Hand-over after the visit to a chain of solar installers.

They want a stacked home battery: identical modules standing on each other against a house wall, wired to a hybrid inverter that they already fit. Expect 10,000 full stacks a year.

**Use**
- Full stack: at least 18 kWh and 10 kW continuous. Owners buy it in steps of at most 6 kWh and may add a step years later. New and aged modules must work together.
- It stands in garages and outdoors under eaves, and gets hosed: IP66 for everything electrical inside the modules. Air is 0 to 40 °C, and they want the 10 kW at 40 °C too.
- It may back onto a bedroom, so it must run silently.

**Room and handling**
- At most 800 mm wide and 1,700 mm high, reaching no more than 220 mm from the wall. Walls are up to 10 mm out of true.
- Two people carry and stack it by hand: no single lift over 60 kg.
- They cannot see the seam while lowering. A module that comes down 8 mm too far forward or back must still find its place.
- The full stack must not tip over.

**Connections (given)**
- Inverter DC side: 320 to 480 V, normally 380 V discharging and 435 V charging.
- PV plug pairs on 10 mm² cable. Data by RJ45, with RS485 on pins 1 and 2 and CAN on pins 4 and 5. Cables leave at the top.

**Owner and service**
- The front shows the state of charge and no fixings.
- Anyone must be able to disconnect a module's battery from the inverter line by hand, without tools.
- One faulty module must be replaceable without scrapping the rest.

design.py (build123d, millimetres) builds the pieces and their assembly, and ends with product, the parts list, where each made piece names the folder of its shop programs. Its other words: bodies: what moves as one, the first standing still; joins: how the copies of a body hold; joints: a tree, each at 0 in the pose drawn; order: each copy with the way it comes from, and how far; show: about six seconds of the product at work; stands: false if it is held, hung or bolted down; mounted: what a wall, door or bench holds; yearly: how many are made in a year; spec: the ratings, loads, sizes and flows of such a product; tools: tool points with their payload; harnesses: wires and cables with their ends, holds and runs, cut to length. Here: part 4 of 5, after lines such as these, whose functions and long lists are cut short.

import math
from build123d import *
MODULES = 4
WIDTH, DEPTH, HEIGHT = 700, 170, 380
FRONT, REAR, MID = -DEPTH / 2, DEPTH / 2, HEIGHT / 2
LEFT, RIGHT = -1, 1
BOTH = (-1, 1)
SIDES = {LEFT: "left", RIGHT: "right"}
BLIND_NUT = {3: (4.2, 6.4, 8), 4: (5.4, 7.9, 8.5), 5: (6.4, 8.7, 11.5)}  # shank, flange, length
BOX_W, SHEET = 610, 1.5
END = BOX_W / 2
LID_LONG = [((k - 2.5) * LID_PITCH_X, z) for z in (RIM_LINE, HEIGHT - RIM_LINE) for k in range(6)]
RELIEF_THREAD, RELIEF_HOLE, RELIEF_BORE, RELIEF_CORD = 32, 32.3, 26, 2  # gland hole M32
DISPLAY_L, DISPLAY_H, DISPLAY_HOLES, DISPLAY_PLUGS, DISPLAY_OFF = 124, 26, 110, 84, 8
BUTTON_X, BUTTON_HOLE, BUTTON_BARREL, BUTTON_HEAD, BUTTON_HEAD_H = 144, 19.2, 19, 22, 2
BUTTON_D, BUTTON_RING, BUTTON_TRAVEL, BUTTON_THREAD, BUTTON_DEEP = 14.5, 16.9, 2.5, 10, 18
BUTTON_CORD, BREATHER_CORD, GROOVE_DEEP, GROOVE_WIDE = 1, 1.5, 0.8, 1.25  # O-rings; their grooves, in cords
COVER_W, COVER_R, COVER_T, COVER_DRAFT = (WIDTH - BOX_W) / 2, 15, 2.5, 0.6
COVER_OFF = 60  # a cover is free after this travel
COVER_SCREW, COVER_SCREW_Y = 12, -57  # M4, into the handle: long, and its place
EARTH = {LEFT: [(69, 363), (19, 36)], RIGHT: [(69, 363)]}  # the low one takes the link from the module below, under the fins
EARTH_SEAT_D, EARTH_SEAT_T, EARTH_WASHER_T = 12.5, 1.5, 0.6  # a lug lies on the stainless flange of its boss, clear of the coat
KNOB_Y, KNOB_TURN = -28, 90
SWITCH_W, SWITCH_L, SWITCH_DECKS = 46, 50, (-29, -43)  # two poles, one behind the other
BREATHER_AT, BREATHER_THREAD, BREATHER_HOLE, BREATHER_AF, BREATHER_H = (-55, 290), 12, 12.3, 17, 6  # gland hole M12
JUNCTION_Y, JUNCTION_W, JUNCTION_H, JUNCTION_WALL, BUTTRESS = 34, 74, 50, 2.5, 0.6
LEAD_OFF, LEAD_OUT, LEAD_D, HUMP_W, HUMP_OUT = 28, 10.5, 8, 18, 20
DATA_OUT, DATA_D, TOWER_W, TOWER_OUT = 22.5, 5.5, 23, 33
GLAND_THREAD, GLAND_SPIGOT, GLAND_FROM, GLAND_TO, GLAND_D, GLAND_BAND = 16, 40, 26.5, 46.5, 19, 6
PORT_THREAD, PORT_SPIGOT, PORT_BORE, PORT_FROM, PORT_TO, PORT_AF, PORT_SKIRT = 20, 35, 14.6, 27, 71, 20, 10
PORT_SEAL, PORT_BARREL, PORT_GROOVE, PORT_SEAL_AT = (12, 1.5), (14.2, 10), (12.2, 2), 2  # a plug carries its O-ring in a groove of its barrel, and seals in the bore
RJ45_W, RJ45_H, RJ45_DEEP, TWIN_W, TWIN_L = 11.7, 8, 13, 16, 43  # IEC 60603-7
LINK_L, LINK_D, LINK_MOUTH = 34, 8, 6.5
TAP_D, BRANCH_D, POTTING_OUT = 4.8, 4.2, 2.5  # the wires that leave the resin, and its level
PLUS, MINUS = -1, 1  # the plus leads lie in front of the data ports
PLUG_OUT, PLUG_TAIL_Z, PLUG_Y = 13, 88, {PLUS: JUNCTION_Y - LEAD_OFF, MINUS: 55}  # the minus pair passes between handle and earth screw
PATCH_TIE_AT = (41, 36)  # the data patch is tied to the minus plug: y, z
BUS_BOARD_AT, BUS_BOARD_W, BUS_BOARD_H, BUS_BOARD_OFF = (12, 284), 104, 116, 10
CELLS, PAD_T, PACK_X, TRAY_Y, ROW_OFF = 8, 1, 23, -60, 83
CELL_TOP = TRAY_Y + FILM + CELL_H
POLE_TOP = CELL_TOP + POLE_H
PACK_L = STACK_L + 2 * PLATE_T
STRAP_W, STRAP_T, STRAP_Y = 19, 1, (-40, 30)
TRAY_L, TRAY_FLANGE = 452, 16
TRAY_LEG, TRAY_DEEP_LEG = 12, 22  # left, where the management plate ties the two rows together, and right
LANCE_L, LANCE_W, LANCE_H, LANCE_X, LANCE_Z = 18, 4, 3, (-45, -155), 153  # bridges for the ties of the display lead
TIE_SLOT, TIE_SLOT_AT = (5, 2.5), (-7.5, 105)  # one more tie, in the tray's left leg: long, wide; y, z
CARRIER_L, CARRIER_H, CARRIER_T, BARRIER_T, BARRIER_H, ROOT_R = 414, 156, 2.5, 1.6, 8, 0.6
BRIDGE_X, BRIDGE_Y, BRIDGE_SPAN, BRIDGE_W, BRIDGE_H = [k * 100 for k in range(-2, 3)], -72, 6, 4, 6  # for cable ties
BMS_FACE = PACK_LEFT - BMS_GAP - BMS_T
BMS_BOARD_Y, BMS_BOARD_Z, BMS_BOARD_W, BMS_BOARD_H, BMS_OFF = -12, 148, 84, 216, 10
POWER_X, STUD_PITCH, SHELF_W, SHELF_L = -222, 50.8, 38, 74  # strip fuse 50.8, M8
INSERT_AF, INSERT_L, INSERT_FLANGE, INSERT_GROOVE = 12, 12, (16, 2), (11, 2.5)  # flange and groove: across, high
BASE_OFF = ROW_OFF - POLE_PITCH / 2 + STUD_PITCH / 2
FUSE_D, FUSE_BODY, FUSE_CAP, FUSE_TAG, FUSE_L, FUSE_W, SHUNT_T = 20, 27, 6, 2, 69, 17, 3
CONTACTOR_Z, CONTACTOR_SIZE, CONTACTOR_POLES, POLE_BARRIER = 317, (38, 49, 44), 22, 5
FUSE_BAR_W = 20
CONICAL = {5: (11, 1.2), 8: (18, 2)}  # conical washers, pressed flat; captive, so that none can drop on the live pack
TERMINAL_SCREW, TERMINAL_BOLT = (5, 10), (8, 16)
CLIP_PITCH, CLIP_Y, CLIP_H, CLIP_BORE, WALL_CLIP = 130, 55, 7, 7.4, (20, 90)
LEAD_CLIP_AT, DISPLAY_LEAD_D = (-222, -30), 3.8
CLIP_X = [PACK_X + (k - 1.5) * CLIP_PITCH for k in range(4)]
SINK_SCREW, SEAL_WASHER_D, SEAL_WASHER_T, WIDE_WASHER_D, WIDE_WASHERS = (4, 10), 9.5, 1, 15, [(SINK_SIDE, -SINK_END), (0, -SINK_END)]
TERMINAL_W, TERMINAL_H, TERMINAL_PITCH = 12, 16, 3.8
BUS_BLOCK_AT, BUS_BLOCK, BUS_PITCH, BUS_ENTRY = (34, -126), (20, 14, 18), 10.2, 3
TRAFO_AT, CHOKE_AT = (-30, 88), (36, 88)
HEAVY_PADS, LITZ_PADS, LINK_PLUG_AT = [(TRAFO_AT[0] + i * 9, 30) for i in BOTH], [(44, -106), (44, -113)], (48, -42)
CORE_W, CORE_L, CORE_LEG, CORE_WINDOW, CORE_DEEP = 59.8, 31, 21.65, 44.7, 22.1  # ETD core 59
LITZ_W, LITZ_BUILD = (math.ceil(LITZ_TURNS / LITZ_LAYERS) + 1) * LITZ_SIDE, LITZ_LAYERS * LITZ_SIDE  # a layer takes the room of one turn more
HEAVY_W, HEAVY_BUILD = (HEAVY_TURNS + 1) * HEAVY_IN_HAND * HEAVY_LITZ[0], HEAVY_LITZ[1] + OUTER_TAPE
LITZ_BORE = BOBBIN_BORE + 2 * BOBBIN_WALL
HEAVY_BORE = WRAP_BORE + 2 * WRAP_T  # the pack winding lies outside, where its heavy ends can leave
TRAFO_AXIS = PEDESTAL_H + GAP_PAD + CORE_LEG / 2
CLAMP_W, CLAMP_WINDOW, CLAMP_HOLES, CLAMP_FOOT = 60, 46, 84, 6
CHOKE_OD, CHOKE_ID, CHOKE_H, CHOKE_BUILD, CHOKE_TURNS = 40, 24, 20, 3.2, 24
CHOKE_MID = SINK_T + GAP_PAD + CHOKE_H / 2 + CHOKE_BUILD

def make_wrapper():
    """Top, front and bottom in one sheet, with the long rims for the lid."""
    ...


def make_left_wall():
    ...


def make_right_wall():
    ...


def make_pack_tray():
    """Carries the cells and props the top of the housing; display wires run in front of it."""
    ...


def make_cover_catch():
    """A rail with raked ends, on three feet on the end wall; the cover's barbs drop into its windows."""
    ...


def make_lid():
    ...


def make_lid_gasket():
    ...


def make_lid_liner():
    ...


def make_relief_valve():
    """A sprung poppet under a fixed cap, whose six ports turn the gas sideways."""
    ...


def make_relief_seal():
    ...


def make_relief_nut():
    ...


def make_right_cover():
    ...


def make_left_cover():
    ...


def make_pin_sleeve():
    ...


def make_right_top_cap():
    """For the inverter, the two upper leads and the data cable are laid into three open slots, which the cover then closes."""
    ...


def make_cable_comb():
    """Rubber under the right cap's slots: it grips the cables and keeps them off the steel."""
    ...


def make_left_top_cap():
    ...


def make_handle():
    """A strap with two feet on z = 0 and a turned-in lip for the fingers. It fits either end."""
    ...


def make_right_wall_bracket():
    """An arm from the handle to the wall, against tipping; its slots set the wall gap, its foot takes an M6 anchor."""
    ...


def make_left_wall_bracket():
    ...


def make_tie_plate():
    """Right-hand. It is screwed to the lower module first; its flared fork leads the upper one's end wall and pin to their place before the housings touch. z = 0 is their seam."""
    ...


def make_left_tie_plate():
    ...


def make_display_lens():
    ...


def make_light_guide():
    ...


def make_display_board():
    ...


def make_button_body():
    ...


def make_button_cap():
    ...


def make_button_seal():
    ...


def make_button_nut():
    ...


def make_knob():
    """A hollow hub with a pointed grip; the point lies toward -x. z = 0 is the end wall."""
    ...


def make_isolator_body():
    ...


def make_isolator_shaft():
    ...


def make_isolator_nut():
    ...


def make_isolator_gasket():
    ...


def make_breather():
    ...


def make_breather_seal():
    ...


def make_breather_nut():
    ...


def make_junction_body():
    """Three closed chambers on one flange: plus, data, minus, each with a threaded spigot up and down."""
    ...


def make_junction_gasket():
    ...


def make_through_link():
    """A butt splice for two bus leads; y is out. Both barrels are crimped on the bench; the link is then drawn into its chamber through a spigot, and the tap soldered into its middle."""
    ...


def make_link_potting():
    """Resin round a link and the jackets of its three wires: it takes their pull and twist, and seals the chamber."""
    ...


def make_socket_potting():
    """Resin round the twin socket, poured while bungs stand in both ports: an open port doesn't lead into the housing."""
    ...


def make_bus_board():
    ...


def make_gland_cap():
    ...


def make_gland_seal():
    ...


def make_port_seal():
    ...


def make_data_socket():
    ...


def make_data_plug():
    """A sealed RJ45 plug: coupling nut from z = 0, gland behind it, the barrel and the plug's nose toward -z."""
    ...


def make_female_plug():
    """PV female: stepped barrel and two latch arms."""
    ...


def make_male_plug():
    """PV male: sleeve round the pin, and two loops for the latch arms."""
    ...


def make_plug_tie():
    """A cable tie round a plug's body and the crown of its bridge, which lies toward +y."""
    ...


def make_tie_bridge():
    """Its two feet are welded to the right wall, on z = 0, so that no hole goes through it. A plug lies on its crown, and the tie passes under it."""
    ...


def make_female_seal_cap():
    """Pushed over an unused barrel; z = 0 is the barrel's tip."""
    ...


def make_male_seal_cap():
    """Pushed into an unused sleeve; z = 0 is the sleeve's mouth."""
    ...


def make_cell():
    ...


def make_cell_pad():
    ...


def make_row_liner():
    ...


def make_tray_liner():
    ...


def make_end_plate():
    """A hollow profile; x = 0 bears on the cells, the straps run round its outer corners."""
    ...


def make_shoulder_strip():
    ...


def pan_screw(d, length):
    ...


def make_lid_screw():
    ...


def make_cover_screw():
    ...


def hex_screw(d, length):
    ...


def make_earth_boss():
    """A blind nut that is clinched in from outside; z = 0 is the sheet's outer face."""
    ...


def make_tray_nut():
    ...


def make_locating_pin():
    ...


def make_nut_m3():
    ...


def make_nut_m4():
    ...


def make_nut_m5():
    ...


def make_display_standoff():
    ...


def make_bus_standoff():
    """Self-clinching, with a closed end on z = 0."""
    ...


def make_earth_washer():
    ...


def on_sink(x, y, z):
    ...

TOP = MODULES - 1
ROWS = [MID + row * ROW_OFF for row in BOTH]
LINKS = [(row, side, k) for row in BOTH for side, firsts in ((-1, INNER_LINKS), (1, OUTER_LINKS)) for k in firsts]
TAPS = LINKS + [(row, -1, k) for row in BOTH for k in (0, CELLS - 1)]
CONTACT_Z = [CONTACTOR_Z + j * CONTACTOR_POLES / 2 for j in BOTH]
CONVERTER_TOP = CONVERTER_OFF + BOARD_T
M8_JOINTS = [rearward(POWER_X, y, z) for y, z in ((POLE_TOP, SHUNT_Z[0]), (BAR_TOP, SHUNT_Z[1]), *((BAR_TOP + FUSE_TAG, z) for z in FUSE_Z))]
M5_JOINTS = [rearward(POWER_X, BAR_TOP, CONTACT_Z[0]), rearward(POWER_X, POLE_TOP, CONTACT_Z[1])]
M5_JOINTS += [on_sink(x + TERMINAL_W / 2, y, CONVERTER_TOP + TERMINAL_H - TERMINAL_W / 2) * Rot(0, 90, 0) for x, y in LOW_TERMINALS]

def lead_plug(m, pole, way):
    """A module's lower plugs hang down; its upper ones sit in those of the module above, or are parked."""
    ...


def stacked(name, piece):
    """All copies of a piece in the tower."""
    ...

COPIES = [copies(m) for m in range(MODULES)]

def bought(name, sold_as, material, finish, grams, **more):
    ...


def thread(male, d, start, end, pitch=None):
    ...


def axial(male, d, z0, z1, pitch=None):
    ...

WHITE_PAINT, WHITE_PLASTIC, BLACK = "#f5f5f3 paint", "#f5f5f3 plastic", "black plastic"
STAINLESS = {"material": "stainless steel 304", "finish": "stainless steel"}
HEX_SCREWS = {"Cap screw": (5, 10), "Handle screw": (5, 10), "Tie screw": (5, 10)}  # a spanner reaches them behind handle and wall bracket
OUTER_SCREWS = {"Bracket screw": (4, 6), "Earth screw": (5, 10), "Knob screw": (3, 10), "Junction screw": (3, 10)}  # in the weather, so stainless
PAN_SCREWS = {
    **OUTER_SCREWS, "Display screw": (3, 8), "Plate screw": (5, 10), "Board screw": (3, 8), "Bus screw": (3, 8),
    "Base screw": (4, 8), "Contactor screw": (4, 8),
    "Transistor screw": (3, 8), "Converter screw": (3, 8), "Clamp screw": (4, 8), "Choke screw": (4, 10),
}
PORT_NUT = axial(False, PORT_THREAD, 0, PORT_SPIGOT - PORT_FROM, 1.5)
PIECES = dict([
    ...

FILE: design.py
    bought("Male seal cap", "sealing cap for PV plug male", "TPE", "black rubber", 0.7),
    bought("Female seal cap", "sealing cap for PV plug female", "TPE", "black rubber", 1.4),
    bought("Data socket", "RJ45 twin socket, screened, closed for potting, with branch lead", "PBT-GF30", BLACK, 10),
    bought("Data plug", "RJ45 plug with M20 coupling nut and gland, IP67", "PA6", BLACK, 14, threads=PORT_NUT),
    bought("Terminator", "RJ45 terminating plug 120 ohm with M20 coupling nut, IP67", "PA6", BLACK, 14, threads=PORT_NUT),
    bought("Blanking plug", "RJ45 blanking plug with M20 coupling nut, IP67", "PA6", BLACK, 13, threads=PORT_NUT),
    bought("Fuse", "bolted battery fuse 100 A 80 V DC 10 kA, sand filled, M8 at 50.8", "ceramic and tinned copper", "tin", 45),
    bought("Shunt", "current shunt 200 A 0.25 milliohm, M8 at 50.8", "copper", "copper", 34),

    bought("Contactor", "sealed DC contactor 100 A 200 V, coil 12 V 4 W with leads", "PBT-GF30 V0", BLACK, 210,
           threads=[thread(False, 5, (POWER_X - BMS_FACE, 0, z), (POWER_X - BMS_FACE, -10, z)) for z in (j * CONTACTOR_POLES / 2 for j in BOTH)]),
    bought("Bus transistor", "SiC MOSFET TO-247 900 V 36 A 65 milliohm, loss 6 W", "epoxy and copper", BLACK, 6),
    bought("Bus capacitor", "electrolytic capacitor 270 uF 315 V, 25 x 35, snap-in", "sleeved can", BLACK, 24),
    bought("Pack terminal", "board power terminal M5 120 A", "tinned brass", "tin", 17,
           threads=[thread(False, 5, *[(i * TERMINAL_W / 2, 0, TERMINAL_H - TERMINAL_W / 2) for i in (1, -1)])]),
    bought("Bus terminal", "board terminal block 2-way 1000 V 32 A, pitch 10.2, push-in", "PA6 V0", "green plastic", 8),
    *[bought(name, f"self-adhesive cable clip {bore} mm", "PA6", "white plastic", 0.7) for name, bore in (("Wire clip", CLIP_BORE), ("Lead clip", DISPLAY_LEAD_D))],
    *[bought(f"Nut M{d}", f"self-clinching blind nut M{d}, closed end", "stainless steel 304", "stainless steel", grams, threads=axial(False, d, 0, 1 - BLIND_NUT[d][2])) for d, grams in ((3, 0.8), (4, 1.2), (5, 1.7))],
    bought("Bus standoff", f"self-clinching blind standoff M3 x {BUS_BOARD_OFF}", "stainless steel 304", "stainless steel", 0.7, threads=axial(False, 3, BUS_BOARD_OFF, SHEET)),
    bought("Base insert", f"moulded-in hexagon insert M8 x {INSERT_L}, {INSERT_AF} across flats, flange {INSERT_FLANGE[0]}", "tinned brass", "tin", 8.5, threads=axial(False, 8, 0, -INSERT_L)),
    *[bought(name, "pan head sealing screw M{} x {}".format(*SINK_SCREW) + f" with captive EPDM-bonded washer {washer}", "stainless steel 304", "stainless steel", grams,
             threads=axial(True, SINK_SCREW[0], 0, SEAL_WASHER_T - SINK_SCREW[1])) for name, washer, grams in (("Sink screw", SEAL_WASHER_D, 2.2), ("Wide sink screw", WIDE_WASHER_D, 3))],
    bought("Locating pin", "self-clinching pilot pin 6 x 16.5", "stainless steel 304", "stainless steel", 3.6),
    bought("Earth washer", "toothed lock washer DIN 6798 A M5", "stainless steel 304", "stainless steel", 0.3),
    bought("Earth boss", f"self-clinching earth boss M5, closed end, flange {EARTH_SEAT_D}", "stainless steel 304", "stainless steel", 2.4, threads=axial(False, 5, EARTH_SEAT_T, EARTH_SEAT_T + 1 - BLIND_NUT[5][2])),
    *[bought(name, f"{head} screw M{d} x {length} 8.8 with captive conical spring washer", "steel", "zinc steel", grams, threads=axial(True, d, 0, CONICAL[d][1] - length))
      for name, head, (d, length), grams in (("Terminal screw", "pan head", TERMINAL_SCREW, 3.6), ("Terminal bolt", "hexagon head", TERMINAL_BOLT, 14.5))],
    *[(name, {"bought": sold_as}) for name, sold_as in (
        ("Pack bolt", "ISO4762 M6x110"), ("Tray nut", "CLINCH M6"), ("Display standoff", f"STANDOFF M3x{DISPLAY_OFF}"), ("Board standoff", f"STANDOFF M3x{BMS_OFF}"))],
    ("Port seal", {"bought": "ORING {}x{}".format(*PORT_SEAL), "material": "rubber EPDM"}),
    ("Button seal", {"bought": f"ORING {BUTTON_BARREL}x{BUTTON_CORD}", "material": "rubber EPDM"}),
    ("Breather seal", {"bought": f"ORING {BREATHER_THREAD}x{BREATHER_CORD}", "material": "rubber EPDM"}),
    ("Relief seal", {"bought": f"ORING {RELIEF_THREAD}x{RELIEF_CORD}", "material": "rubber EPDM"}),
    *[(name, {"bought": f"ISO4017 M{d}x{length}", **STAINLESS}) for name, (d, length) in HEX_SCREWS.items()],
    ("Lid screw", {"bought": "ISO7380 M4x8", **STAINLESS}),
    ("Cover screw", {"bought": f"ISO7380 M4x{COVER_SCREW}", **STAINLESS}),
    *[(name, {"bought": f"ISO7045 M{d}x{length}", **(STAINLESS if name in OUTER_SCREWS else {})}) for name, (d, length) in PAN_SCREWS.items()],
])


# ---------------------------------------------------------------- joins and order of assembly
BOARD_PARTS = ("Bus capacitor", "Pack terminal", "Bus terminal")


def halves(names):
    """Left and right, or lower and upper."""
    return names[:len(names) // 2], names[len(names) // 2:]


def sleeves_of(c):
    """The left cover's and the right one's."""
    return [[name] for name in c["Pin sleeve"]]


def pressed_in(c):
    """What is clinched into each sheet before it is welded or fitted."""
    long, faces = len(LID_LONG), halves(c["Nut M5"])
    rims = halves(c["Nut M4"][long:])
    return {"Wrapper": ([], c["Nut M4"][:long]), "Left wall": (faces[0] + c["Locating pin"][:1], rims[0]), "Right wall": (faces[1] + c["Nut M3"] + c["Locating pin"][1:], rims[1])}


def pressed_from_outside(c):
    left = len(EARTH[LEFT])
    return {"Left wall": c["Earth boss"][:left], "Right wall": c["Earth boss"][left:] + c["Bus standoff"]}


def module_joins(m):
    c = COPIES[m]
    one = {name: own[0] for name, own in c.items() if own}
    each = lambda names, other, how: [[name, other, how] for name in names]
    pairs = lambda names, others, how: [[a, b, how] for a, b in zip(names, others)]
    rows = dict(zip(BOTH, halves(c["Cell"])))
    # The walls are seam welded, the tray and the tie bridges spot welded, the catches stitch welded; nuts, pins and standoffs are self-clinching
    joins = each(c["Left wall"] + c["Right wall"] + c["Pack tray"], one["Wrapper"], "weld")
    joins += pairs(c["Cover catch"], c["Left wall"] + c["Right wall"], "weld") + each(c["Tie bridge"], one["Right wall"], "weld")
    for sheet, (face, rim) in pressed_in(c).items():
        joins += each(face + rim, one[sheet], "press")
    joins += each(c["Display standoff"], one["Wrapper"], "press") + each(c["Tray nut"], one["Pack tray"], "press") + each(c["Board standoff"], one["Management plate"], "press")
    for wall, own in pressed_from_outside(c).items():
        joins += each(own, one[wall], "press")
    resin = c["Link potting"] + c["Socket potting"]
    joins += each(resin, one["Junction body"], "glue") + pairs(resin, c["Through link"] + c["Data socket"], "glue") + each(c["Terminal bar"], one["Pole cover"], "glue")
    # The lens and the clips sit on acrylic foam tape, which gives as they warm
    joins += each(c["Display lens"] + c["Light guide"] + c["Wire clip"][:-1] + c["Lead clip"], one["Wrapper"], "glue") + each(c["Wire clip"][-1:], one["Right wall"], "glue")
    joins += pairs(c["Lid liner"] + c["Tray liner"] + c["Data socket"] + c["Sense board"], c["Lid"] + c["Pack tray"] + c["Junction body"] + c["Link carrier"], "glue")
    joins += each(c["Row packer"], one["Wrapper"], "glue") + each(c["Row spacer"], c["Row liner"][1], "glue") + each(c["Shoulder strip"], one["Lid liner"], "glue")  # self-adhesive
    for r in range(2):
        cells, pads, plates = (halves(c[name])[r] for name in ("Cell", "Cell pad", "End plate"))
        joins += pairs(pads, [plates[0], *cells], "glue") + pairs(pads, [*cells, plates[1]], "glue")
        joins += each(halves(c["Row liner"])[r], cells[0], "glue") + [[c["Terminal base"][r], insert, "overmould"] for insert in halves(c["Base insert"])[r]]
        joins += [[strap, plate, "tie"] for strap in halves(c["Strap"])[r] for plate in plates]
    # Links and sense tabs are laser welded under copper hold-downs, not arc welded
    joins += [[link, rows[row][k + step], "weld"] for link, (row, _, k) in zip(c["Cell link"], LINKS) for step in (0, 1)]
    joins += pairs(c["Terminal bar"], [rows[row][0] for row in BOTH], "weld") + each([rows[row][-1] for row in BOTH], one["Row bridge"], "weld")
    joins += pairs(c["Sense tab"], c["Cell link"] + [bar for first in c["Terminal bar"] for bar in (first, one["Row bridge"])], "weld")
    joins += pairs(c["Sense tab"], [c["Sense board"][row > 0] for row, _, _ in TAPS], "solder")
    joins += each([name for part in BOARD_PARTS + ("Bus transistor",) for name in c[part]], one["Converter board"], "solder")
    varnished = [c["Core half"][1], c["Core half"][0], one["Bobbin"], one["Litz winding"], one["Winding barrier"], one["Pack winding"]]
    joins += pairs(varnished, varnished[1:], "glue") + pairs(c["Choke winding"], c["Choke core"], "glue")
    for cover, sleeves in zip(("Left cover", "Right cover"), sleeves_of(c)):
        joins += each(sleeves, one[cover], "glue")
    joins += pairs(c["Left cover"] + c["Right cover"], c["Cover catch"], "snap")  # the hooks; a screw then locks each cover
    joins += each(c["Yoke pad"], one["Heat sink"], "glue") + pairs(c["Cable comb"], c["Right top cap"], "glue")  # self-adhesive
    for kind in ("Male", "Female"):
        joins += pairs(c[f"{kind} seal cap"], [plug for plug, end in zip(c[f"{kind} plug"], (0, TOP)) if m == end], "press")  # pushed on by hand
    joins += pairs(c["Plug tie"], [c["Male plug"][0], *c["Female plug"], c["Male plug"][1]], "tie") + pairs(c["Plug tie"], c["Tie bridge"], "tie")
    if m > 0:
        joins += [[COPIES[m - 1]["Female plug"][1], c["Male plug"][0], "snap"], [c["Female plug"][0], COPIES[m - 1]["Male plug"][1], "snap"]]
    return joins


FROM_LEFT, FROM_RIGHT, FROM_FRONT, FROM_REAR, FROM_BELOW, FROM_ABOVE = [-1, 0, 0], [1, 0, 0], [0, -1, 0], [0, 1, 0], [0, 0, -1], [0, 0, 1]


def put(names, way=None, travel=30):
    return {"put": names, "from": way, "travel": travel} if way else {"put": names}


def from_both_ends(names, travel=30):
    return [put(own, way, travel) for own, way in zip(halves(names), (FROM_LEFT, FROM_RIGHT))]


def aside(name, steps, way=None, travel=30, **more):
    """A group that is built aside and then put in."""
    return [{"group": name, "steps": steps}, {**put([f"@{name}"], way, travel), **more}]


def housing_steps(c, n):
    nuts = pressed_in(c)
    steps = [put(c["Wrapper"]), put(nuts["Wrapper"][1], FROM_FRONT), put(c["Display standoff"], FROM_FRONT)]
    steps += aside(f"tray {n}", [put(c["Pack tray"]), put(c["Tray nut"], FROM_FRONT)], FROM_RIGHT, BOX_W)
    for wall, out, inward in (("Left wall", FROM_LEFT, FROM_RIGHT), ("Right wall", FROM_RIGHT, FROM_LEFT)):
        bridges = [put(c["Tie bridge"], out)] * (wall == "Right wall")
        steps += aside(f"{wall.lower()} {n}", [put(c[wall]), *bridges, put(nuts[wall][0], inward), put(nuts[wall][1], FROM_FRONT), put(pressed_from_outside(c)[wall], out)], out, 40)
    return steps + [
        *from_both_ends(c["Cover catch"]), {"put": c["Lead clip"], "path": [[0, 0, 30], [0, DEPTH, 0]]},
        put(c["Light guide"], FROM_REAR, DEPTH), put(c["Display lens"], FROM_FRONT), put(c["Display board"], FROM_REAR, DEPTH), put(c["Display screw"], FROM_REAR, DEPTH),
        *aside(f"button {n}", [put(c["Button body"] + c["Button cap"]), put(c["Button seal"], FROM_REAR)], FROM_FRONT), put(c["Button nut"], FROM_REAR, DEPTH),
        *aside(f"breather {n}", [put(c["Breather"]), put(c["Breather seal"], FROM_LEFT)], FROM_RIGHT), {"put": c["Breather nut"], "path": [[-40, 0, 0], [0, DEPTH, 0]]},
        {"put": c["Isolator gasket"], "path": [[-40, 0, 0], [0, DEPTH, 0]]}, {"put": c["Isolator body"] + c["Isolator shaft"], "path": [[-50, 0, 0], [0, DEPTH, 0]]},
        put(c["Isolator nut"], FROM_RIGHT), put(c["Knob"], FROM_RIGHT), put(c["Knob screw"], FROM_RIGHT),
        put(c["Junction gasket"], FROM_RIGHT, 40),
        *aside(f"junction {n}", [
            put(c["Through link"]), put(c["Junction body"], FROM_ABOVE, 60), put(c["Data socket"], FROM_LEFT, 40),
            *[put(own, way) for name in ("Gland seal", "Gland cap") for own, way in zip(halves(c[name]), (FROM_BELOW, FROM_ABOVE))],
            {"put": c["Link potting"] + c["Socket potting"], "in_place": "poured"}], FROM_RIGHT, 40),
        put(c["Junction screw"], FROM_RIGHT, 50),
        *aside(f"bus board {n}", [put(c["Bus board"])], path=[[-40, 0, 0], [0, DEPTH, 0]]), {"put": c["Bus screw"], "path": [[-40, 0, 0], [0, DEPTH, 0]]},
        *[{"put": [packer], "path": [[0, 0, -30 * row], [0, DEPTH, 0]]} for packer, row in zip(c["Row packer"], BOTH)],
        {"put": c["Wire clip"][:-1], "path": [[0, 0, 30], [0, 80, 0]]}, {"put": c["Wire clip"][-1:], "path": [[-30, 0, 0], [0, 100, 0]]},
    ]


def converter_steps(c, n):
    wound = lambda name: {"put": c[name], "in_place": "wound"}
    inward = lambda names: put(names, FROM_RIGHT, 60)
    return aside(f"converter {n}", [
        put(c["Heat sink"]), inward(c["Bridge pad"] + c["Plinth pad"] + c["Yoke pad"] + c["Choke pad"]),
        inward(c["Bus transistor"]), inward(c["Transistor spring"]), inward(c["Transistor screw"]),
        *aside(f"transformer {n}", [put(c["Bobbin"]), wound("Litz winding"), wound("Winding barrier"), wound("Pack winding"),
                                    put(c["Core half"][:1], FROM_BELOW), put(c["Core half"][1:], FROM_ABOVE)], FROM_RIGHT, 60),
        inward(c["Transformer clamp"]), inward(c["Clamp screw"]),
        *aside(f"choke {n}", [put(c["Choke core"]), wound("Choke winding")], FROM_RIGHT, 60),
        inward(c["Choke disc"]), inward(c["Choke screw"]),
        *aside(f"converter board {n}", [put(c["Converter board"]), inward([name for part in BOARD_PARTS for name in c[part]])], FROM_RIGHT, 60),
        inward(c["Converter screw"]), put(c["Sink gasket"], FROM_LEFT, 50),
    ], path=[[56, 0, 0], [0, DEPTH, 0]]) + [put(c["Sink screw"] + c["Wide sink screw"], FROM_LEFT, 50)]


def pack_steps(c, n):
    lowered = lambda names: put(names, FROM_REAR, DEPTH)
    rows = []
    for r, row in enumerate(("lower", "upper")):
        cells, pads, plates, liners, straps = (halves(c[name])[r] for name in ("Cell", "Cell pad", "End plate", "Row liner", "Strap"))
        steps = [put(plates[:1])]
        for cell, pad in zip(cells, pads):
            steps += [put([pad], FROM_RIGHT, 10), put([cell], FROM_RIGHT, 10)]
        steps += [put(pads[-1:], FROM_RIGHT, 10), put(plates[1:], FROM_RIGHT, 10), put(liners[:1], FROM_BELOW, 10), put(liners[1:], FROM_ABOVE, 10), {"put": straps, "in_place": "tied"}]
        rows += aside(f"{row} row {n}", steps, FROM_ABOVE if r else None) + [put(c["Row spacer"], FROM_ABOVE)] * (r == 0)
    panel = [
        put(c["Management plate"]), put(c["Board standoff"], FROM_RIGHT), put(c["Contactor"], FROM_LEFT, 50), put(c["Contactor screw"], FROM_LEFT, 50),
        put(c["Terminal base"], FROM_REAR), put(c["Base insert"], FROM_REAR), put(c["Base screw"], FROM_REAR, 40), put(c["Shunt"], FROM_REAR),  # the inserts come moulded in
    ]
    links = [put(c["Cell link"] + c["Row bridge"] + c["Terminal bar"] + c["Sense board"]), put(c["Sense tab"], FROM_REAR)]  # joined in a jig, away from the cells
    return [lowered(c["Tray liner"]), *aside(f"pack {n}", [
        *rows, *aside(f"panel {n}", panel, FROM_LEFT), put(c["Plate screw"], FROM_LEFT, 60), put(c["Management board"], FROM_LEFT, 60), put(c["Board screw"], FROM_LEFT, 60),
        put(c["Link carrier"], FROM_REAR), *aside(f"links {n}", links, FROM_REAR), put(c["Pole cover"], FROM_REAR),
    ], FROM_REAR, DEPTH), lowered(c["Pack bolt"]), put(c["Fuse bar"], FROM_REAR), put(c["Terminal screw"], FROM_REAR, 40), put(c["Fuse"], FROM_REAR, 40), put(c["Terminal bolt"], FROM_REAR, 40)]


def port_group(m, way):
    return f"{'upper' if way > 0 else 'lower'} port plug {m + 1}"


def port_steps(m, way):
    """The plug of a module's lower (-1) or upper (1) data port, which comes with its O-ring."""
    c, k = COPIES[m], way > 0
    plug = (c["Terminator"] + c["Data plug"] + c["Blanking plug"])[k]
    return aside(port_group(m, way), [put([plug]), put([c["Port seal"][k]], [0, 0, -way])], [0, 0, way])


def module_steps(m):
    """A module is built and sealed in the factory. On site it is lowered into the tie plates of the one below, screwed, anchored and earthed, and its plugs are joined to those below."""
    c, n, below = COPIES[m], m + 1, COPIES[m - 1]
    lid = [put(c["Lid"]), put(c["Lid liner"], FROM_FRONT), put(c["Shoulder strip"], FROM_FRONT),
           *aside(f"relief {n}", [put(c["Relief valve"]), put(c["Relief seal"], FROM_FRONT)], FROM_REAR), put(c["Relief nut"], FROM_FRONT)]
    closing = [put(c["Lid gasket"], FROM_REAR), *aside(f"lid {n}", lid, FROM_REAR), put(c["Lid screw"], FROM_REAR), *from_both_ends(c["Handle"], 40), *from_both_ends(c["Handle screw"], 50)]
    steps = aside(f"module {n}", housing_steps(c, n) + converter_steps(c, n) + pack_steps(c, n) + closing, FROM_ABOVE if m else None, 60)
    if m:
        lower, upper = halves(c["Tie screw"])
        behind_handles = [{"put": [screw], "path": [[side * 15, 0, 0], [0, 0, 16], [side * 35, 0, 0]]} for screw, side in zip(lower, BOTH)]
        steps = [put(c["Left tie plate"] + c["Tie plate"], FROM_ABOVE), *behind_handles, *steps, *from_both_ends(upper, 50)]
    if m == TOP:
        steps += [put(c["Left top cap"], FROM_ABOVE), *aside("cable exit", [put(c["Right top cap"]), put(c["Cable comb"], FROM_BELOW)], FROM_ABOVE), *from_both_ends(c["Cap screw"], 50)]
    steps += from_both_ends(c["Left wall bracket"] + c["Right wall bracket"], 40) + from_both_ends(c["Bracket screw"])
    left = len(EARTH[LEFT])
    for name in ("Earth washer", "Earth screw"):
        steps += [put(c[name][:left], FROM_LEFT, 50), put(c[name][left:], FROM_RIGHT, 50)]
    steps += [put(c["Male plug"][:1] + c["Female plug"][:1], FROM_RIGHT, 40), {"put": c["Plug tie"][:2], "in_place": "tied"}]
    if m:
        steps += [{"put": below["Female plug"][1:] + below["Male plug"][1:], "path": [[0, 0, -110], [40, 0, 0]]}]  # the plus plug goes up behind the handle
        steps += port_steps(m - 1, 1) + port_steps(m, -1)
    else:
        steps += [put(c["Male seal cap"][:1] + c["Female seal cap"][:1], FROM_BELOW), *port_steps(m, -1)]
    if m == TOP:
        for kind, tip in (("Male", FROM_FRONT), ("Female", FROM_BELOW)):
            steps += aside(f"spare {kind.lower()} plug", [put(c[f"{kind} plug"][1:]), put(c[f"{kind} seal cap"][-1:], tip)], FROM_RIGHT, 40)
        steps += [{"put": c["Plug tie"][2:], "in_place": "tied"}, *port_steps(m, 1)]
    return steps


def site_steps():
    """The covers go on last."""
    steps = []
    for m, c in enumerate(COPIES):
        for (side, word), sleeves, screw in zip(SIDES.items(), sleeves_of(c), c["Cover screw"]):
            steps += aside(f"{word} end {m + 1}", [put(c[f"{word.title()} cover"]), put(sleeves, [-side, 0, 0], COVER_W)], [side, 0, 0], COVER_OFF)
            steps += [put([screw], [side, 0, 0])]
    return steps


# ---------------------------------------------------------------- what moves
def module_bodies(m):
    c, n = COPIES[m], m + 1
    return {f"knob {n}": c["Knob"] + c["Knob screw"] + c["Isolator shaft"], f"button {n}": c["Button cap"]}


def module_joints(m):
    c, n, z = COPIES[m], m + 1, m * HEIGHT + MID
    return [
        {"name": f"isolator {n}", "type": "hinge", "on": "tower", "moves": f"knob {n}", "at": [END, KNOB_Y, z], "axis": [-1, 0, 0], "range": [0, KNOB_TURN], "holds_by": c["Isolator shaft"] + c["Isolator body"]},
        {"name": f"button {n}", "type": "slide", "on": "tower", "moves": f"button {n}", "at": [BUTTON_X, FRONT, z], "axis": [0, 1, 0], "range": [0, BUTTON_TRAVEL]},
    ]

def all_modules(**moves):
    return {f"{joint.replace('_', ' ')} {m + 1}": value for joint, value in moves.items() for m in range(MODULES)}


# ---------------------------------------------------------------- wiring
# Supplies and loads of one module:
#   pack, 51.2 V 59 A: upper terminal bar, fuse, contactor, red 16 mm2 cable, converter, black cable, shunt, lower terminal bar
#   converter, 100 kHz: pack bridge, blocking capacitors, pack winding by its own sleeved ends; litz winding, choke, 2.5 mm2 leads, blocking capacitors, bus bridge
#   management, 51.2 V 0.4 A (1 A as precharge begins): fused taps of the two sense boards; the board feeds the contactor's coil, the display, the button and the precharge line
#   bus, 380 V 7.9 A: converter, 2.5 mm2 pair along the floor, bus board (relay, precharge, two fuses), 6 mm2 pair, both isolator poles, 6 mm2 taps, through links
#   bus relay, 12 V 0.2 A: converter board, lead along the lower row, bus board
#   waking supply, 12 V 0.9 A from the bus: bus board, the relay's lead, converter board, link, management board, back by the pack's minus; it feeds both boards while the pack doesn't
#   bus, 380 V 31.6 A: through links, 10 mm2 leads and plugs from module to module; the inverter takes the top pair, through the right cap
#   data: management board, twin socket, patch cable to the next module, terminator at the bottom; the inverter takes the top port
#   earth: a short 6 mm2 link across each seam, held by its two screwed lugs; the site's earth goes to the lowest module's low screw
LENGTH = {"gland": 21.3, "down": 59.7, "up": 150, "tap plus": 105, "tap minus": 135, "switched": 55, "converter": 130, "floor": 131, "wall": 135, "bus board": 145,
          "pack plus": 140, "pack minus": 74, "data": (157, 85), "earth": 76,
          "lower sense": 70, "upper sense": 115, "shunt": 70, "coil": 65, "link": 85, "button": 75, "display": (60, 111, 90, 125, 125), "row": 100.5, "resin": 7.8, "branch": (102, 61), "relay": (150, 95, 130),
          "heavy": 80, "choke": 140, "litz": (60, 95, 35, 110, 65)}
POLES = {PLUS: ("plus", "BUS+", "red"), MINUS: ("minus", "BUS-", "black")}
BUS_VOLTS, BUS_AMPS, PACK_AMPS, LITZ_AMPS, HEAVY_AMPS = 380, 7.9, 59, 8.5, 68
# Nets of each plug, from pin 1 on. A sense board has its first cell's poles on A and B, each with a second, heavier tap to feed the electronics.
SENSE_PINS = ["FEED_B", "TAP_B", "TAP_1", "TAP_2", "TAP_3", "TAP_4", "TAP_5", "NTC_2", "NTC_COM", "NTC_3", "TAP_7", "TAP_6", "NTC_1", "TAP_A", "FEED_A"]
ROW_PINS = {"lower": ["GND", *[f"CELL{k}" for k in range(CELLS + 1)], "TEMP1", "TEMP2", "GND"],
            "upper": [f"CELL{CELLS}", "TEMP3", "TEMP4", *[f"CELL{CELLS + k}" for k in range(CELLS + 1)], "VPACK"]}
DISPLAY_PINS = ["+12V", "+3V3", "GND", "SDA", "SCL", "BUTTON"]
BUTTON_PINS = ["BUTTON", "GND", "+12V", "LAMP"]
LINK_PINS = ["PRECHARGE", "ENABLE", "LINK_L", "LINK_H", "AUX"]
RELAY_PINS = ["AUX", "GND", "+12V", "RELAY_COIL"]
DATA_PINS = ["RS485_A", "RS485_B", "GND_ISO", "CAN_H", "CAN_L"]  # pins 1 to 5 of the RJ45 ports
ROW_TAPS = {"lower": ["FEED_A", "TAP_A", "TAP_B", *[f"TAP_{k}" for k in range(1, CELLS)], "NTC_1", "NTC_3", "NTC_COM"],  # the sense board's net for each of ROW_PINS
            "upper": ["NTC_COM", "NTC_1", "NTC_2", *[f"TAP_{k}" for k in range(CELLS - 1, 0, -1)], "TAP_A", "TAP_B", "FEED_B"]}
COLOURS = ["red", "black", "yellow", "green", "white", "blue"]
RELAY_LEAD_D, SHUNT_TAPS, LITZ_APART, CHOKE_APART = 4, 14, 4.4, 8


def end(on, by, where, out, **more):
    return {"on": on, "by": by, "at": where, "out": out, **more}


def socket(board, ref, **more):
    return {"board": board, "ref": ref, **more}


def pin_to_pin(name, after, first, second, run, nets, size, amps, holds=(), cover=None):
    """A harness whose wires join like pins of two ends."""
    return {"name": name, "after": after, "ends": {"first": first, "second": second}, "holds": dict(holds),
            "runs": [{"via": ["first", *run, "second"], **({"cover": cover} if cover else {})}],
            "wires": [[net, f"first.{k + 1}", f"second.{k + 1}", f"{size} {COLOURS[k]}", amps] for k, net in enumerate(nets)]}


def signal_harnesses(m):
    """All that plugs into the management board, and the leads of the button and the bus relay."""
    c, n = COPIES[m], m + 1
    one = {name: own[0] for name, own in c.items() if own}
    at = lambda x, y, z: [x, y, m * HEIGHT + z]
    management = lambda ref, **more: socket(one["Management board"], ref, **more)
    ways = {"lower": [at(-197, 63, 102), at(-210, 54, 80)], "upper": [at(-197, 61, 266), at(-200, 51, 240), at(-202, 49, 202)]}
    harnesses = [{
        "name": f"Sense lead {row} {n}", "after": one["Pack bolt"],
        "ends": {"cells": socket(board, "J1", keyed="by length"), "monitor": management(ref, keyed="by length")},
        "runs": [{"via": ["cells", LENGTH[f"{row} sense"], *ways[row], "monitor"], "cover": "braid"}],
        "wires": [[f"{tap}>{net}", f"cells.{SENSE_PINS.index(tap) + 1}", f"monitor.{k + 1}", "AWG26 " + {"GND": "black", "VPACK": "red"}.get(net, "white"), 0.4 if "FEED" in tap else 0.12]
                  for k, (tap, net) in enumerate(zip(ROW_TAPS[row], ROW_PINS[row]))]} for row, board, ref in zip(ways, c["Sense board"], ("J1", "J2"))]
    leg_x, (slot_y, slot_z) = PACK_X - TRAY_L / 2 - DISPLAY_LEAD_D / 2, TIE_SLOT_AT
    on_tray = {f"lance{k}": {"tie": one["Pack tray"], "at": at(x, TRAY_Y - SHEET - LANCE_H - DISPLAY_LEAD_D / 2, LANCE_Z), "along": FROM_LEFT} for k, x in enumerate(LANCE_X)}
    on_tray["leg"] = {"tie": one["Pack tray"], "at": at(leg_x, TRAY_Y + (slot_y - TRAY_LEG) / 2, slot_z), "along": FROM_BELOW}
    on_tray["floor"] = {"by": one["Lead clip"], "at": at(*LEAD_CLIP_AT, SHEET + CLIP_H), "along": FROM_REAR}
    bridge_top = CELL_TOP + CARRIER_T + BRIDGE_H
    ties = {row: {f"tie{k}": {"tie": carrier, "at": at(PACK_X - x, bridge_top + d / 2, MID + row * (ROW_OFF + BRIDGE_Y)), "along": FROM_LEFT} for k, x in enumerate(BRIDGE_X)}
            for row, carrier, d in zip(BOTH, c["Link carrier"], (RELAY_LEAD_D, BRANCH_D))}
    on_strap = {"by": "tape", "on": c["Strap"][-1], "at": at(PACK_X + PACK_L / 2 + STRAP_T + RELAY_LEAD_D / 2, STRAP_Y[1] + 5, ROWS[1] - 35), "along": FROM_BELOW}
    along_row = [word for tie in ties[1] for word in (LENGTH["row"], tie)][1:]
    (to_lance, along_tray, to_leg, to_floor, to_plug), (from_ports, to_board), (from_relay, to_row, to_converter) = LENGTH["display"], LENGTH["branch"], LENGTH["relay"]
    return harnesses + [
        pin_to_pin(f"Shunt lead {n}", one["Board screw"], end(one["Shunt"], "solder", at(POWER_X - FUSE_BAR_W / 2, POLE_TOP - SHUNT_T / 2, MID - BASE_OFF), FROM_LEFT, row=FROM_BELOW, pitch=SHUNT_TAPS),
                   management("J3"), [LENGTH["shunt"], at(-250, 38, MID - BASE_OFF)], ["SHUNT_P", "SHUNT_N"], "AWG26", 0.01, cover="twisted"),
        pin_to_pin(f"Coil lead {n}", one["Board screw"], end(one["Contactor"], "lead", at(POWER_X, POLE_TOP - 2 - CONTACTOR_SIZE[1], CONTACT_Z[0]), FROM_FRONT, row=FROM_LEFT, pitch=2),
                   management("J4"), [LENGTH["coil"]], ["+12V", "COIL"], "AWG24", 0.35),
        pin_to_pin(f"Converter link {n}", one["Terminal bolt"], management("J7"), socket(one["Converter board"], "J6"), [LENGTH["link"], at(-230, 47, 177)], LINK_PINS, "AWG24", 0.5, cover="twisted"),
        pin_to_pin(f"Button lead {n}", one["Button nut"], end(one["Button body"], "lead", at(BUTTON_X - BUTTON_BARREL / 2 + 1, FRONT + BUTTON_DEEP - 3, MID), FROM_LEFT, row=FROM_ABOVE, pitch=1.25),
                   socket(one["Display board"], "J2"), [LENGTH["button"], at(95, -72, 162)], BUTTON_PINS, "AWG26", 0.02),
        pin_to_pin(f"Display lead {n}", one["Display screw"], socket(one["Display board"], "J1"), management("J5", after=one["Pack bolt"]),
                   [to_lance, "lance0", along_tray, "lance1", to_leg, at(-200, -76, 135), "leg", to_floor, at(-212, -65, 55), "floor", to_plug, at(-225, 25, 32), at(-216, 50, 48)], DISPLAY_PINS, "AWG26", 0.05, on_tray, "braid"),
        pin_to_pin(f"Relay lead {n}", one["Terminal bolt"], socket(one["Bus board"], "J3"), socket(one["Converter board"], "J7"),
                   [from_relay, at(268, 66, 325), at(266, 66, 280), "strap", to_row, at(254, 58, 192), *along_row, to_converter, at(-240, 62, 178)], RELAY_PINS, "AWG24", 0.9, {"strap": on_strap, **ties[-1]}, "sleeve"),
        {"name": f"Data branch {n}", "after": one["Data socket"],
         "holds": {"resin": {"by": one["Socket potting"], "at": at(END + POTTING_OUT + BRANCH_D, JUNCTION_Y, MID), "along": FROM_LEFT, "after": one["Socket potting"]},
                   **{name: {**tie, "after": one["Terminal bolt"]} for name, tie in ties[1].items()}},
         "ends": {"ports": end(one["Data socket"], "lead", at(END + DATA_OUT - TWIN_W / 2, JUNCTION_Y, MID), FROM_LEFT), "board": management("J6", after=one["Terminal bolt"])},
         "runs": [["ports", LENGTH["resin"], "resin", from_ports, at(290, JUNCTION_Y, MID), *along_row, to_board, at(-213, 47, 208), "board"]],
         "cables": [{"kind": "5x0.14 twisted pair cable", "d": BRANCH_D, "from": "ports", "to": "board", "cores": [[net, str(k + 1), str(k + 1), COLOURS[k], 0.05] for k, net in enumerate(DATA_PINS)]}]}]

def winding_leads(m):
    """The pack winding's ends leave the transformer downward, the bus winding's upward, so that pack and bus stay apart. All are litz in sleeves."""
    n, one = m + 1, {name: own[0] for name, own in COPIES[m].items() if own}
    at = lambda x, y, z: list((Pos(0, 0, m * HEIGHT) * on_sink(x, y, z)).position)
    (x, y), after, board = TRAFO_AT, one["Converter screw"], one["Converter board"]
    heavy = [at(pad_x, y, TRAFO_AXIS + (HEAVY_BORE + HEAVY_BUILD) / 2) for pad_x, _ in HEAVY_PADS]
    litz = [end(one["Litz winding"], "lead", at(x - i * LITZ_APART / 2, y + LITZ_W / 2, TRAFO_AXIS + (LITZ_BORE + LITZ_BUILD) / 2), FROM_ABOVE) for i in BOTH]
    choke = [end(one["Choke winding"], "solder", at(CHOKE_AT[0] + i * CHOKE_APART / 2, y - CHOKE_OD / 2 - CHOKE_BUILD, CHOKE_MID), FROM_BELOW) for i in BOTH]
    sleeved = "2.5 mm2 PTFE white"
    dabs = {"clamp": (one["Transformer clamp"], at(x + CLAMP_W / 2 - 2, y + 15, TRAFO_AXIS + CORE_LEG / 2 + SHEET + 2)),
            "edge": (board, at(36, 31, CONVERTER_TOP + 3)), "board": (board, at(40, -66, CONVERTER_TOP + 3))}
    from_litz, from_clamp, from_choke, between, to_pads = LENGTH["litz"]
    return [
        pin_to_pin(f"Pack winding ends {n}", after, end(one["Pack winding"], "lead", [(a + b) / 2 for a, b in zip(*heavy)], [0.4, 0, -1], pins={"1": heavy[0], "2": heavy[1]}),
                   socket(board, "J3", out=FROM_RIGHT), [LENGTH["heavy"]], ["PACK_A", "PACK_BLOCKED"], "20 mm2 silicone", HEAVY_AMPS),
        {"name": f"Choke lead {n}", "after": after, "ends": {"litz": litz[0], "choke": choke[0]},
         "runs": [["litz", LENGTH["choke"], at(-20, 120, 52), at(6, 118, 52), at(9, 95, 38), at(16, 50, 22), "choke"]], "wires": [["SERIES", "litz.1", "choke.1", sleeved, LITZ_AMPS]]},
        {"name": f"Litz leads {n}", "after": after, "ends": {"litz": litz[1], "choke": choke[1], "pads": socket(board, "J4", out=FROM_RIGHT)},
         "holds": {name: {"by": "glue", "on": on, "at": where, "along": FROM_BELOW} for name, (on, where) in dabs.items()},
         "runs": [["litz", from_litz, at(-17, 126, 46), "clamp", from_clamp, "edge"], ["choke", from_choke, "edge"], ["edge", between, at(38, -15, 36), "board", to_pads, at(43, -98, 38), "pads"]],
         "wires": [["BUS_A", "litz.1", "pads.1", sleeved, LITZ_AMPS], ["BLOCKED", "choke.1", "pads.2", sleeved, LITZ_AMPS]]}]


def power_harnesses(m):
    """Pack and bus, and what joins a module to the next."""
    c, n = COPIES[m], m + 1
    at = lambda x, y, z: [x, y, m * HEIGHT + z]
    spot = lambda place: at(*place.position)
    switch = lambda way, **more: end(c["Isolator body"][0], "ferrule", at(END + sum(SWITCH_DECKS) / 2, KNOB_Y + SWITCH_W / 4, MID + way * SWITCH_W / 2), [0, 0, way], row=FROM_LEFT, pitch=SWITCH_DECKS[0] - SWITCH_DECKS[1], **more)
    harnesses, board, fitted = [], c["Bus board"][0], c["Bus screw"][0]
    for k, (pole, (word, net, colour)) in enumerate(POLES.items()):
        y = JUNCTION_Y + pole * LEAD_OFF
        for way, kind, seals in zip(BOTH, ("down", "up"), halves(c["Gland seal"])):
            plug, tail = c["Male plug" if pole == way else "Female plug"][way > 0], lead_plug(m, pole, way)
            site = min(m + (way > 0), TOP)  # crimped on the bench, with the link's barrel for a ferrule; plugged on site, with the data ports
            plugged = f"@{port_group(site, 1 if site == TOP else -1)}"
            # All upper leads are long enough to pass the top cap; between modules the slack bows forward
            bow = [at(END + LEAD_OUT, y - (25 if m == TOP else 40), 295)] * (way > 0)
            harnesses.append({
                "name": f"Lead {word} {kind} {n}", "after": c["Through link"][k],
                "ends": {"link": end(c["Through link"][k], "ferrule", at(END + LEAD_OUT, y, MID + way * LINK_L / 2), [0, 0, way]),
                         "plug": end(plug, "MC4", spot(tail), list(-tail.z_axis.direction), drawn=plug, amps=70, mm2=10, keyed="male or female", fitted_in_place=True, after=plugged)},
                "holds": {"gland": {"by": seals[k], "at": at(END + LEAD_OUT, y, MID + way * (GLAND_SPIGOT + GLAND_TO) / 2), "along": [0, 0, way], "after": seals[k]}},
                "runs": [["link", LENGTH["gland"], "gland", LENGTH[kind], *bow, "plug"]],
                "cables": [{"kind": "1x10 solar cable 1000 V", "d": LEAD_D, "from": "link", "to": "plug", "cores": [[net, "1", "1", colour, MODULES * BUS_AMPS]]}]})
    harnesses.append({
        "name": f"Taps {n}", "after": c["Junction body"][0],
        "ends": {"switch": switch(-1, after=c["Junction screw"][0]),
                 **{word: end(link, "solder", at(END + LEAD_OUT - LINK_D / 2, JUNCTION_Y + pole * LEAD_OFF, MID), FROM_LEFT) for link, (pole, (word, _, _)) in zip(c["Through link"], POLES.items())}},
        "runs": [[word, LENGTH[f"tap {word}"], at(272, 0, 140), "switch"] for word, _, _ in POLES.values()],
        "wires": [[net, f"{word}.1", f"switch.{k + 1}", f"6 mm2 600 V {colour}", BUS_AMPS] for k, (word, net, colour) in enumerate(POLES.values())]})
    harnesses.append(pin_to_pin(f"Switched pair {n}", board, socket(board, "J1", out=FROM_LEFT), switch(1, after=fitted), [LENGTH["switched"]], ["SWITCHED+", "SWITCHED-"], "6 mm2 600 V", BUS_AMPS))
    harnesses.append({
        "name": f"Converter output {n}", "after": c["Sink screw"][0],
        "ends": {"converter": end(c["Bus terminal"][0], "ferrule", spot(on_sink(*BUS_BLOCK_AT, CONVERTER_TOP + BUS_BLOCK[2])), FROM_RIGHT, row=FROM_REAR, pitch=BUS_PITCH), "board": socket(board, "J2")},
        "holds": {**{f"clip{k}": {"by": clip, "at": at(x, CLIP_Y, SHEET + CLIP_H), "along": FROM_RIGHT} for k, (clip, x) in enumerate(zip(c["Wire clip"], CLIP_X))},
                  "wall": {"by": c["Wire clip"][-1], "at": at(END - SHEET - CLIP_H, *WALL_CLIP), "along": FROM_ABOVE}},
        "runs": [["converter", LENGTH["converter"], at(POWER_X - 15, CLIP_Y, 25), "clip0", LENGTH["floor"], "clip1", LENGTH["floor"], "clip2", LENGTH["floor"], "clip3", LENGTH["wall"], "wall", LENGTH["bus board"], "board"]],
        "wires": [[f"OUT{net[-1]}", f"converter.{k + 1}", f"board.{2 - k}", f"2.5 mm2 600 V {colour}", BUS_AMPS] for k, (_, net, colour) in enumerate(POLES.values())]})
    sources = [(c["Contactor"][0], "ring M5", M5_JOINTS[1], FROM_ABOVE), (c["Terminal bolt"][0], "ring M8", M8_JOINTS[0], FROM_BELOW)]
    for (word, net, colour), (source, lug, place, way), terminal, seat in zip(POLES.values(), sources, c["Pack terminal"], M5_JOINTS[2:]):
        harnesses.append({
            "name": f"Pack cable {word} {n}", "after": c["Terminal bolt"][0],
            "ends": {"pack": end(source, lug, spot(place), FROM_LEFT, row=FROM_REAR), "converter": end(terminal, "ring M5", spot(seat), way, row=FROM_REAR)},
            "runs": [["pack", LENGTH[f"pack {word}"], "converter"]],
            "wires": [[f"PACK{net[-1]}", "pack.1", "converter.1", f"16 mm2 silicone {colour}", PACK_AMPS]]})
    if m < TOP:
        above = COPIES[m + 1]
        port = lambda own, k, z, way: end(own["Data socket"][0], "RJ45", at(END + DATA_OUT, JUNCTION_Y, z), [0, 0, way], drawn=own["Data plug"][k])
        harnesses.append({
            "name": f"Data patch {n}", "after": f"@{port_group(m + 1, -1)}",
            "ends": {"lower": port(c, -1, MID + PORT_TO, 1), "upper": port(above, 0, HEIGHT + MID - PORT_TO, -1)},
            "holds": {"plug": {"tie": above["Female plug"][0], "at": at(END + PLUG_OUT, PATCH_TIE_AT[0], HEIGHT + PATCH_TIE_AT[1]), "along": [0.1, -0.1, 1]}},
            "runs": [["lower", LENGTH["data"][0], "plug", LENGTH["data"][1], "upper"]],
            "cables": [{"kind": "Cat6 screened patch cable", "d": DATA_D, "from": "lower", "to": "upper", "amps": 0.1}]})
        ((y0, z0), (y1, z1)), lug_x = EARTH[LEFT], -END - EARTH_SEAT_T - EARTH_WASHER_T
        harnesses.append({
            "name": f"Earth link {n}", "after": above["Earth washer"][-1],  # the upper screw is put through its lug, then driven home
            "ends": {"lower": end(c["Earth washer"][0], "ring M5", at(lug_x, y0, z0), FROM_ABOVE, row=FROM_LEFT),
                     "upper": end(above["Earth screw"][1], "ring M5", at(lug_x, y1, HEIGHT + z1), FROM_REAR, row=FROM_LEFT)},
            "runs": [["lower", LENGTH["earth"], "upper"]],
            "wires": [["PE", "lower.1", "upper.1", "6 mm2 green-yellow"]]})
    return harnesses


if __name__ == "__main__":
    assembly = Compound(children=[
        *stacked("Wrapper", make_wrapper()),  # Wrapper
        *stacked("Left wall", make_left_wall()),  # Left wall
        *stacked("Right wall", make_right_wall()),  # Right wall
        *stacked("Pack tray", make_pack_tray()),  # Pack tray
        *stacked("Cover catch", make_cover_catch()),  # Cover catch
        *stacked("Tie bridge", make_tie_bridge()),  # Tie bridge
        *stacked("Nut M3", make_nut_m3()),  # Nut M3
        *stacked("Nut M4", make_nut_m4()),  # Nut M4
        *stacked("Nut M5", make_nut_m5()),  # Nut M5
        *stacked("Earth boss", make_earth_boss()),  # Earth boss
        *stacked("Tray nut", make_tray_nut()),  # Tray nut
        *stacked("Locating pin", make_locating_pin()),  # Locating pin
        *stacked("Lid", make_lid()),  # Lid
        *stacked("Lid gasket", make_lid_gasket()),  # Lid gasket
        *stacked("Lid liner", make_lid_liner()),  # Lid liner
        *stacked("Lid screw", make_lid_screw()),  # Lid screw
        *stacked("Relief valve", make_relief_valve()),  # Relief valve
        *stacked("Relief seal", make_relief_seal()),  # Relief seal
        *stacked("Relief nut", make_relief_nut()),  # Relief nut
        *stacked("Shoulder strip", make_shoulder_strip()),  # Shoulder strip
        *stacked("Left cover", make_left_cover()),  # Left cover
        *stacked("Right cover", make_right_cover()),  # Right cover
        *stacked("Cover screw", make_cover_screw()),  # Cover screw
        *stacked("Pin sleeve", make_pin_sleeve()),  # Pin sleeve
        *stacked("Left top cap", make_left_top_cap()),  # Left top cap
        *stacked("Right top cap", make_right_top_cap()),  # Right top cap
        *stacked("Cable comb", make_cable_comb()),  # Cable comb
        *stacked("Cap screw", hex_screw(*HEX_SCREWS["Cap screw"])),  # Cap screw
        *stacked("Handle", make_handle()),  # Handle
        *stacked("Handle screw", hex_screw(*HEX_SCREWS["Handle screw"])),  # Handle screw
        *stacked("Left wall bracket", make_left_wall_bracket()),  # Left wall bracket
        *stacked("Right wall bracket", make_right_wall_bracket()),  # Right wall bracket
        *stacked("Bracket screw", pan_screw(*PAN_SCREWS["Bracket screw"])),  # Bracket screw
        *stacked("Left tie plate", make_left_tie_plate()),  # Left tie plate
        *stacked("Tie plate", make_tie_plate()),  # Tie plate
        *stacked("Tie screw", hex_screw(*HEX_SCREWS["Tie screw"])),  # Tie screw
        *stacked("Earth washer", make_earth_washer()),  # Earth washer
        *stacked("Earth screw", pan_screw(*PAN_SCREWS["Earth screw"])),  # Earth screw
        *stacked("Display lens", make_display_lens()),  # Display lens
        *stacked("Light guide", make_light_guide()),  # Light guide
        *stacked("Display standoff", make_display_standoff()),  # Display standoff
        *stacked("Display board", make_display_board()),  # Display board
        *stacked("Display screw", pan_screw(*PAN_SCREWS["Display screw"])),  # Display screw
        *stacked("Button body", make_button_body()),  # Button body
        *stacked("Button cap", make_button_cap()),  # Button cap
        *stacked("Button seal", make_button_seal()),  # Button seal
        *stacked("Button nut", make_button_nut()),  # Button nut
        *stacked("Isolator body", make_isolator_body()),  # Isolator body
        *stacked("Isolator shaft", make_isolator_shaft()),  # Isolator shaft
        *stacked("Isolator gasket", make_isolator_gasket()),  # Isolator gasket
        *stacked("Isolator nut", make_isolator_nut()),  # Isolator nut
        *stacked("Knob", make_knob()),  # Knob
        *stacked("Knob screw", pan_screw(*PAN_SCREWS["Knob screw"])),  # Knob screw
        *stacked("Breather", make_breather()),  # Breather
        *stacked("Breather seal", make_breather_seal()),  # Breather seal
        *stacked("Breather nut", make_breather_nut()),  # Breather nut
        *stacked("Junction body", make_junction_body()),  # Junction body
        *stacked("Junction gasket", make_junction_gasket()),  # Junction gasket
        *stacked("Junction screw", pan_screw(*PAN_SCREWS["Junction screw"])),  # Junction screw
        *stacked("Through link", make_through_link()),  # Through link
        *stacked("Link potting", make_link_potting()),  # Link potting
        *stacked("Socket potting", make_socket_potting()),  # Socket potting
        *stacked("Bus standoff", make_bus_standoff()),  # Bus standoff
        *stacked("Bus board", make_bus_board()),  # Bus board
        *stacked("Bus screw", pan_screw(*PAN_SCREWS["Bus screw"])),  # Bus screw
        *stacked("Gland cap", make_gland_cap()),  # Gland cap
        *stacked("Gland seal", make_gland_seal()),  # Gland seal
        *stacked("Port seal", make_port_seal()),  # Port seal
        *stacked("Male plug", make_male_plug()),  # Male plug
        *stacked("Female plug", make_female_plug()),  # Female plug
        *stacked("Plug tie", make_plug_tie()),  # Plug tie
        *stacked("Male seal cap", make_male_seal_cap()),  # Male seal cap
        *stacked("Female seal cap", make_female_seal_cap()),  # Female seal cap
        *stacked("Data socket", make_data_socket()),  # Data socket
        *stacked("Data plug", make_data_plug()),  # Data plug
        *stacked("Terminator", make_data_plug()),  # Terminator
        *stacked("Blanking plug", make_data_plug()),  # Blanking plug
        *stacked("Cell", make_cell()),  # Cell
        *stacked("Cell pad", make_cell_pad()),  # Cell pad
        *stacked("Row liner", make_row_liner()),  # Row liner
        *stacked("Tray liner", make_tray_liner()),  # Tray liner
        *stacked("End plate", make_end_plate()),  # End plate
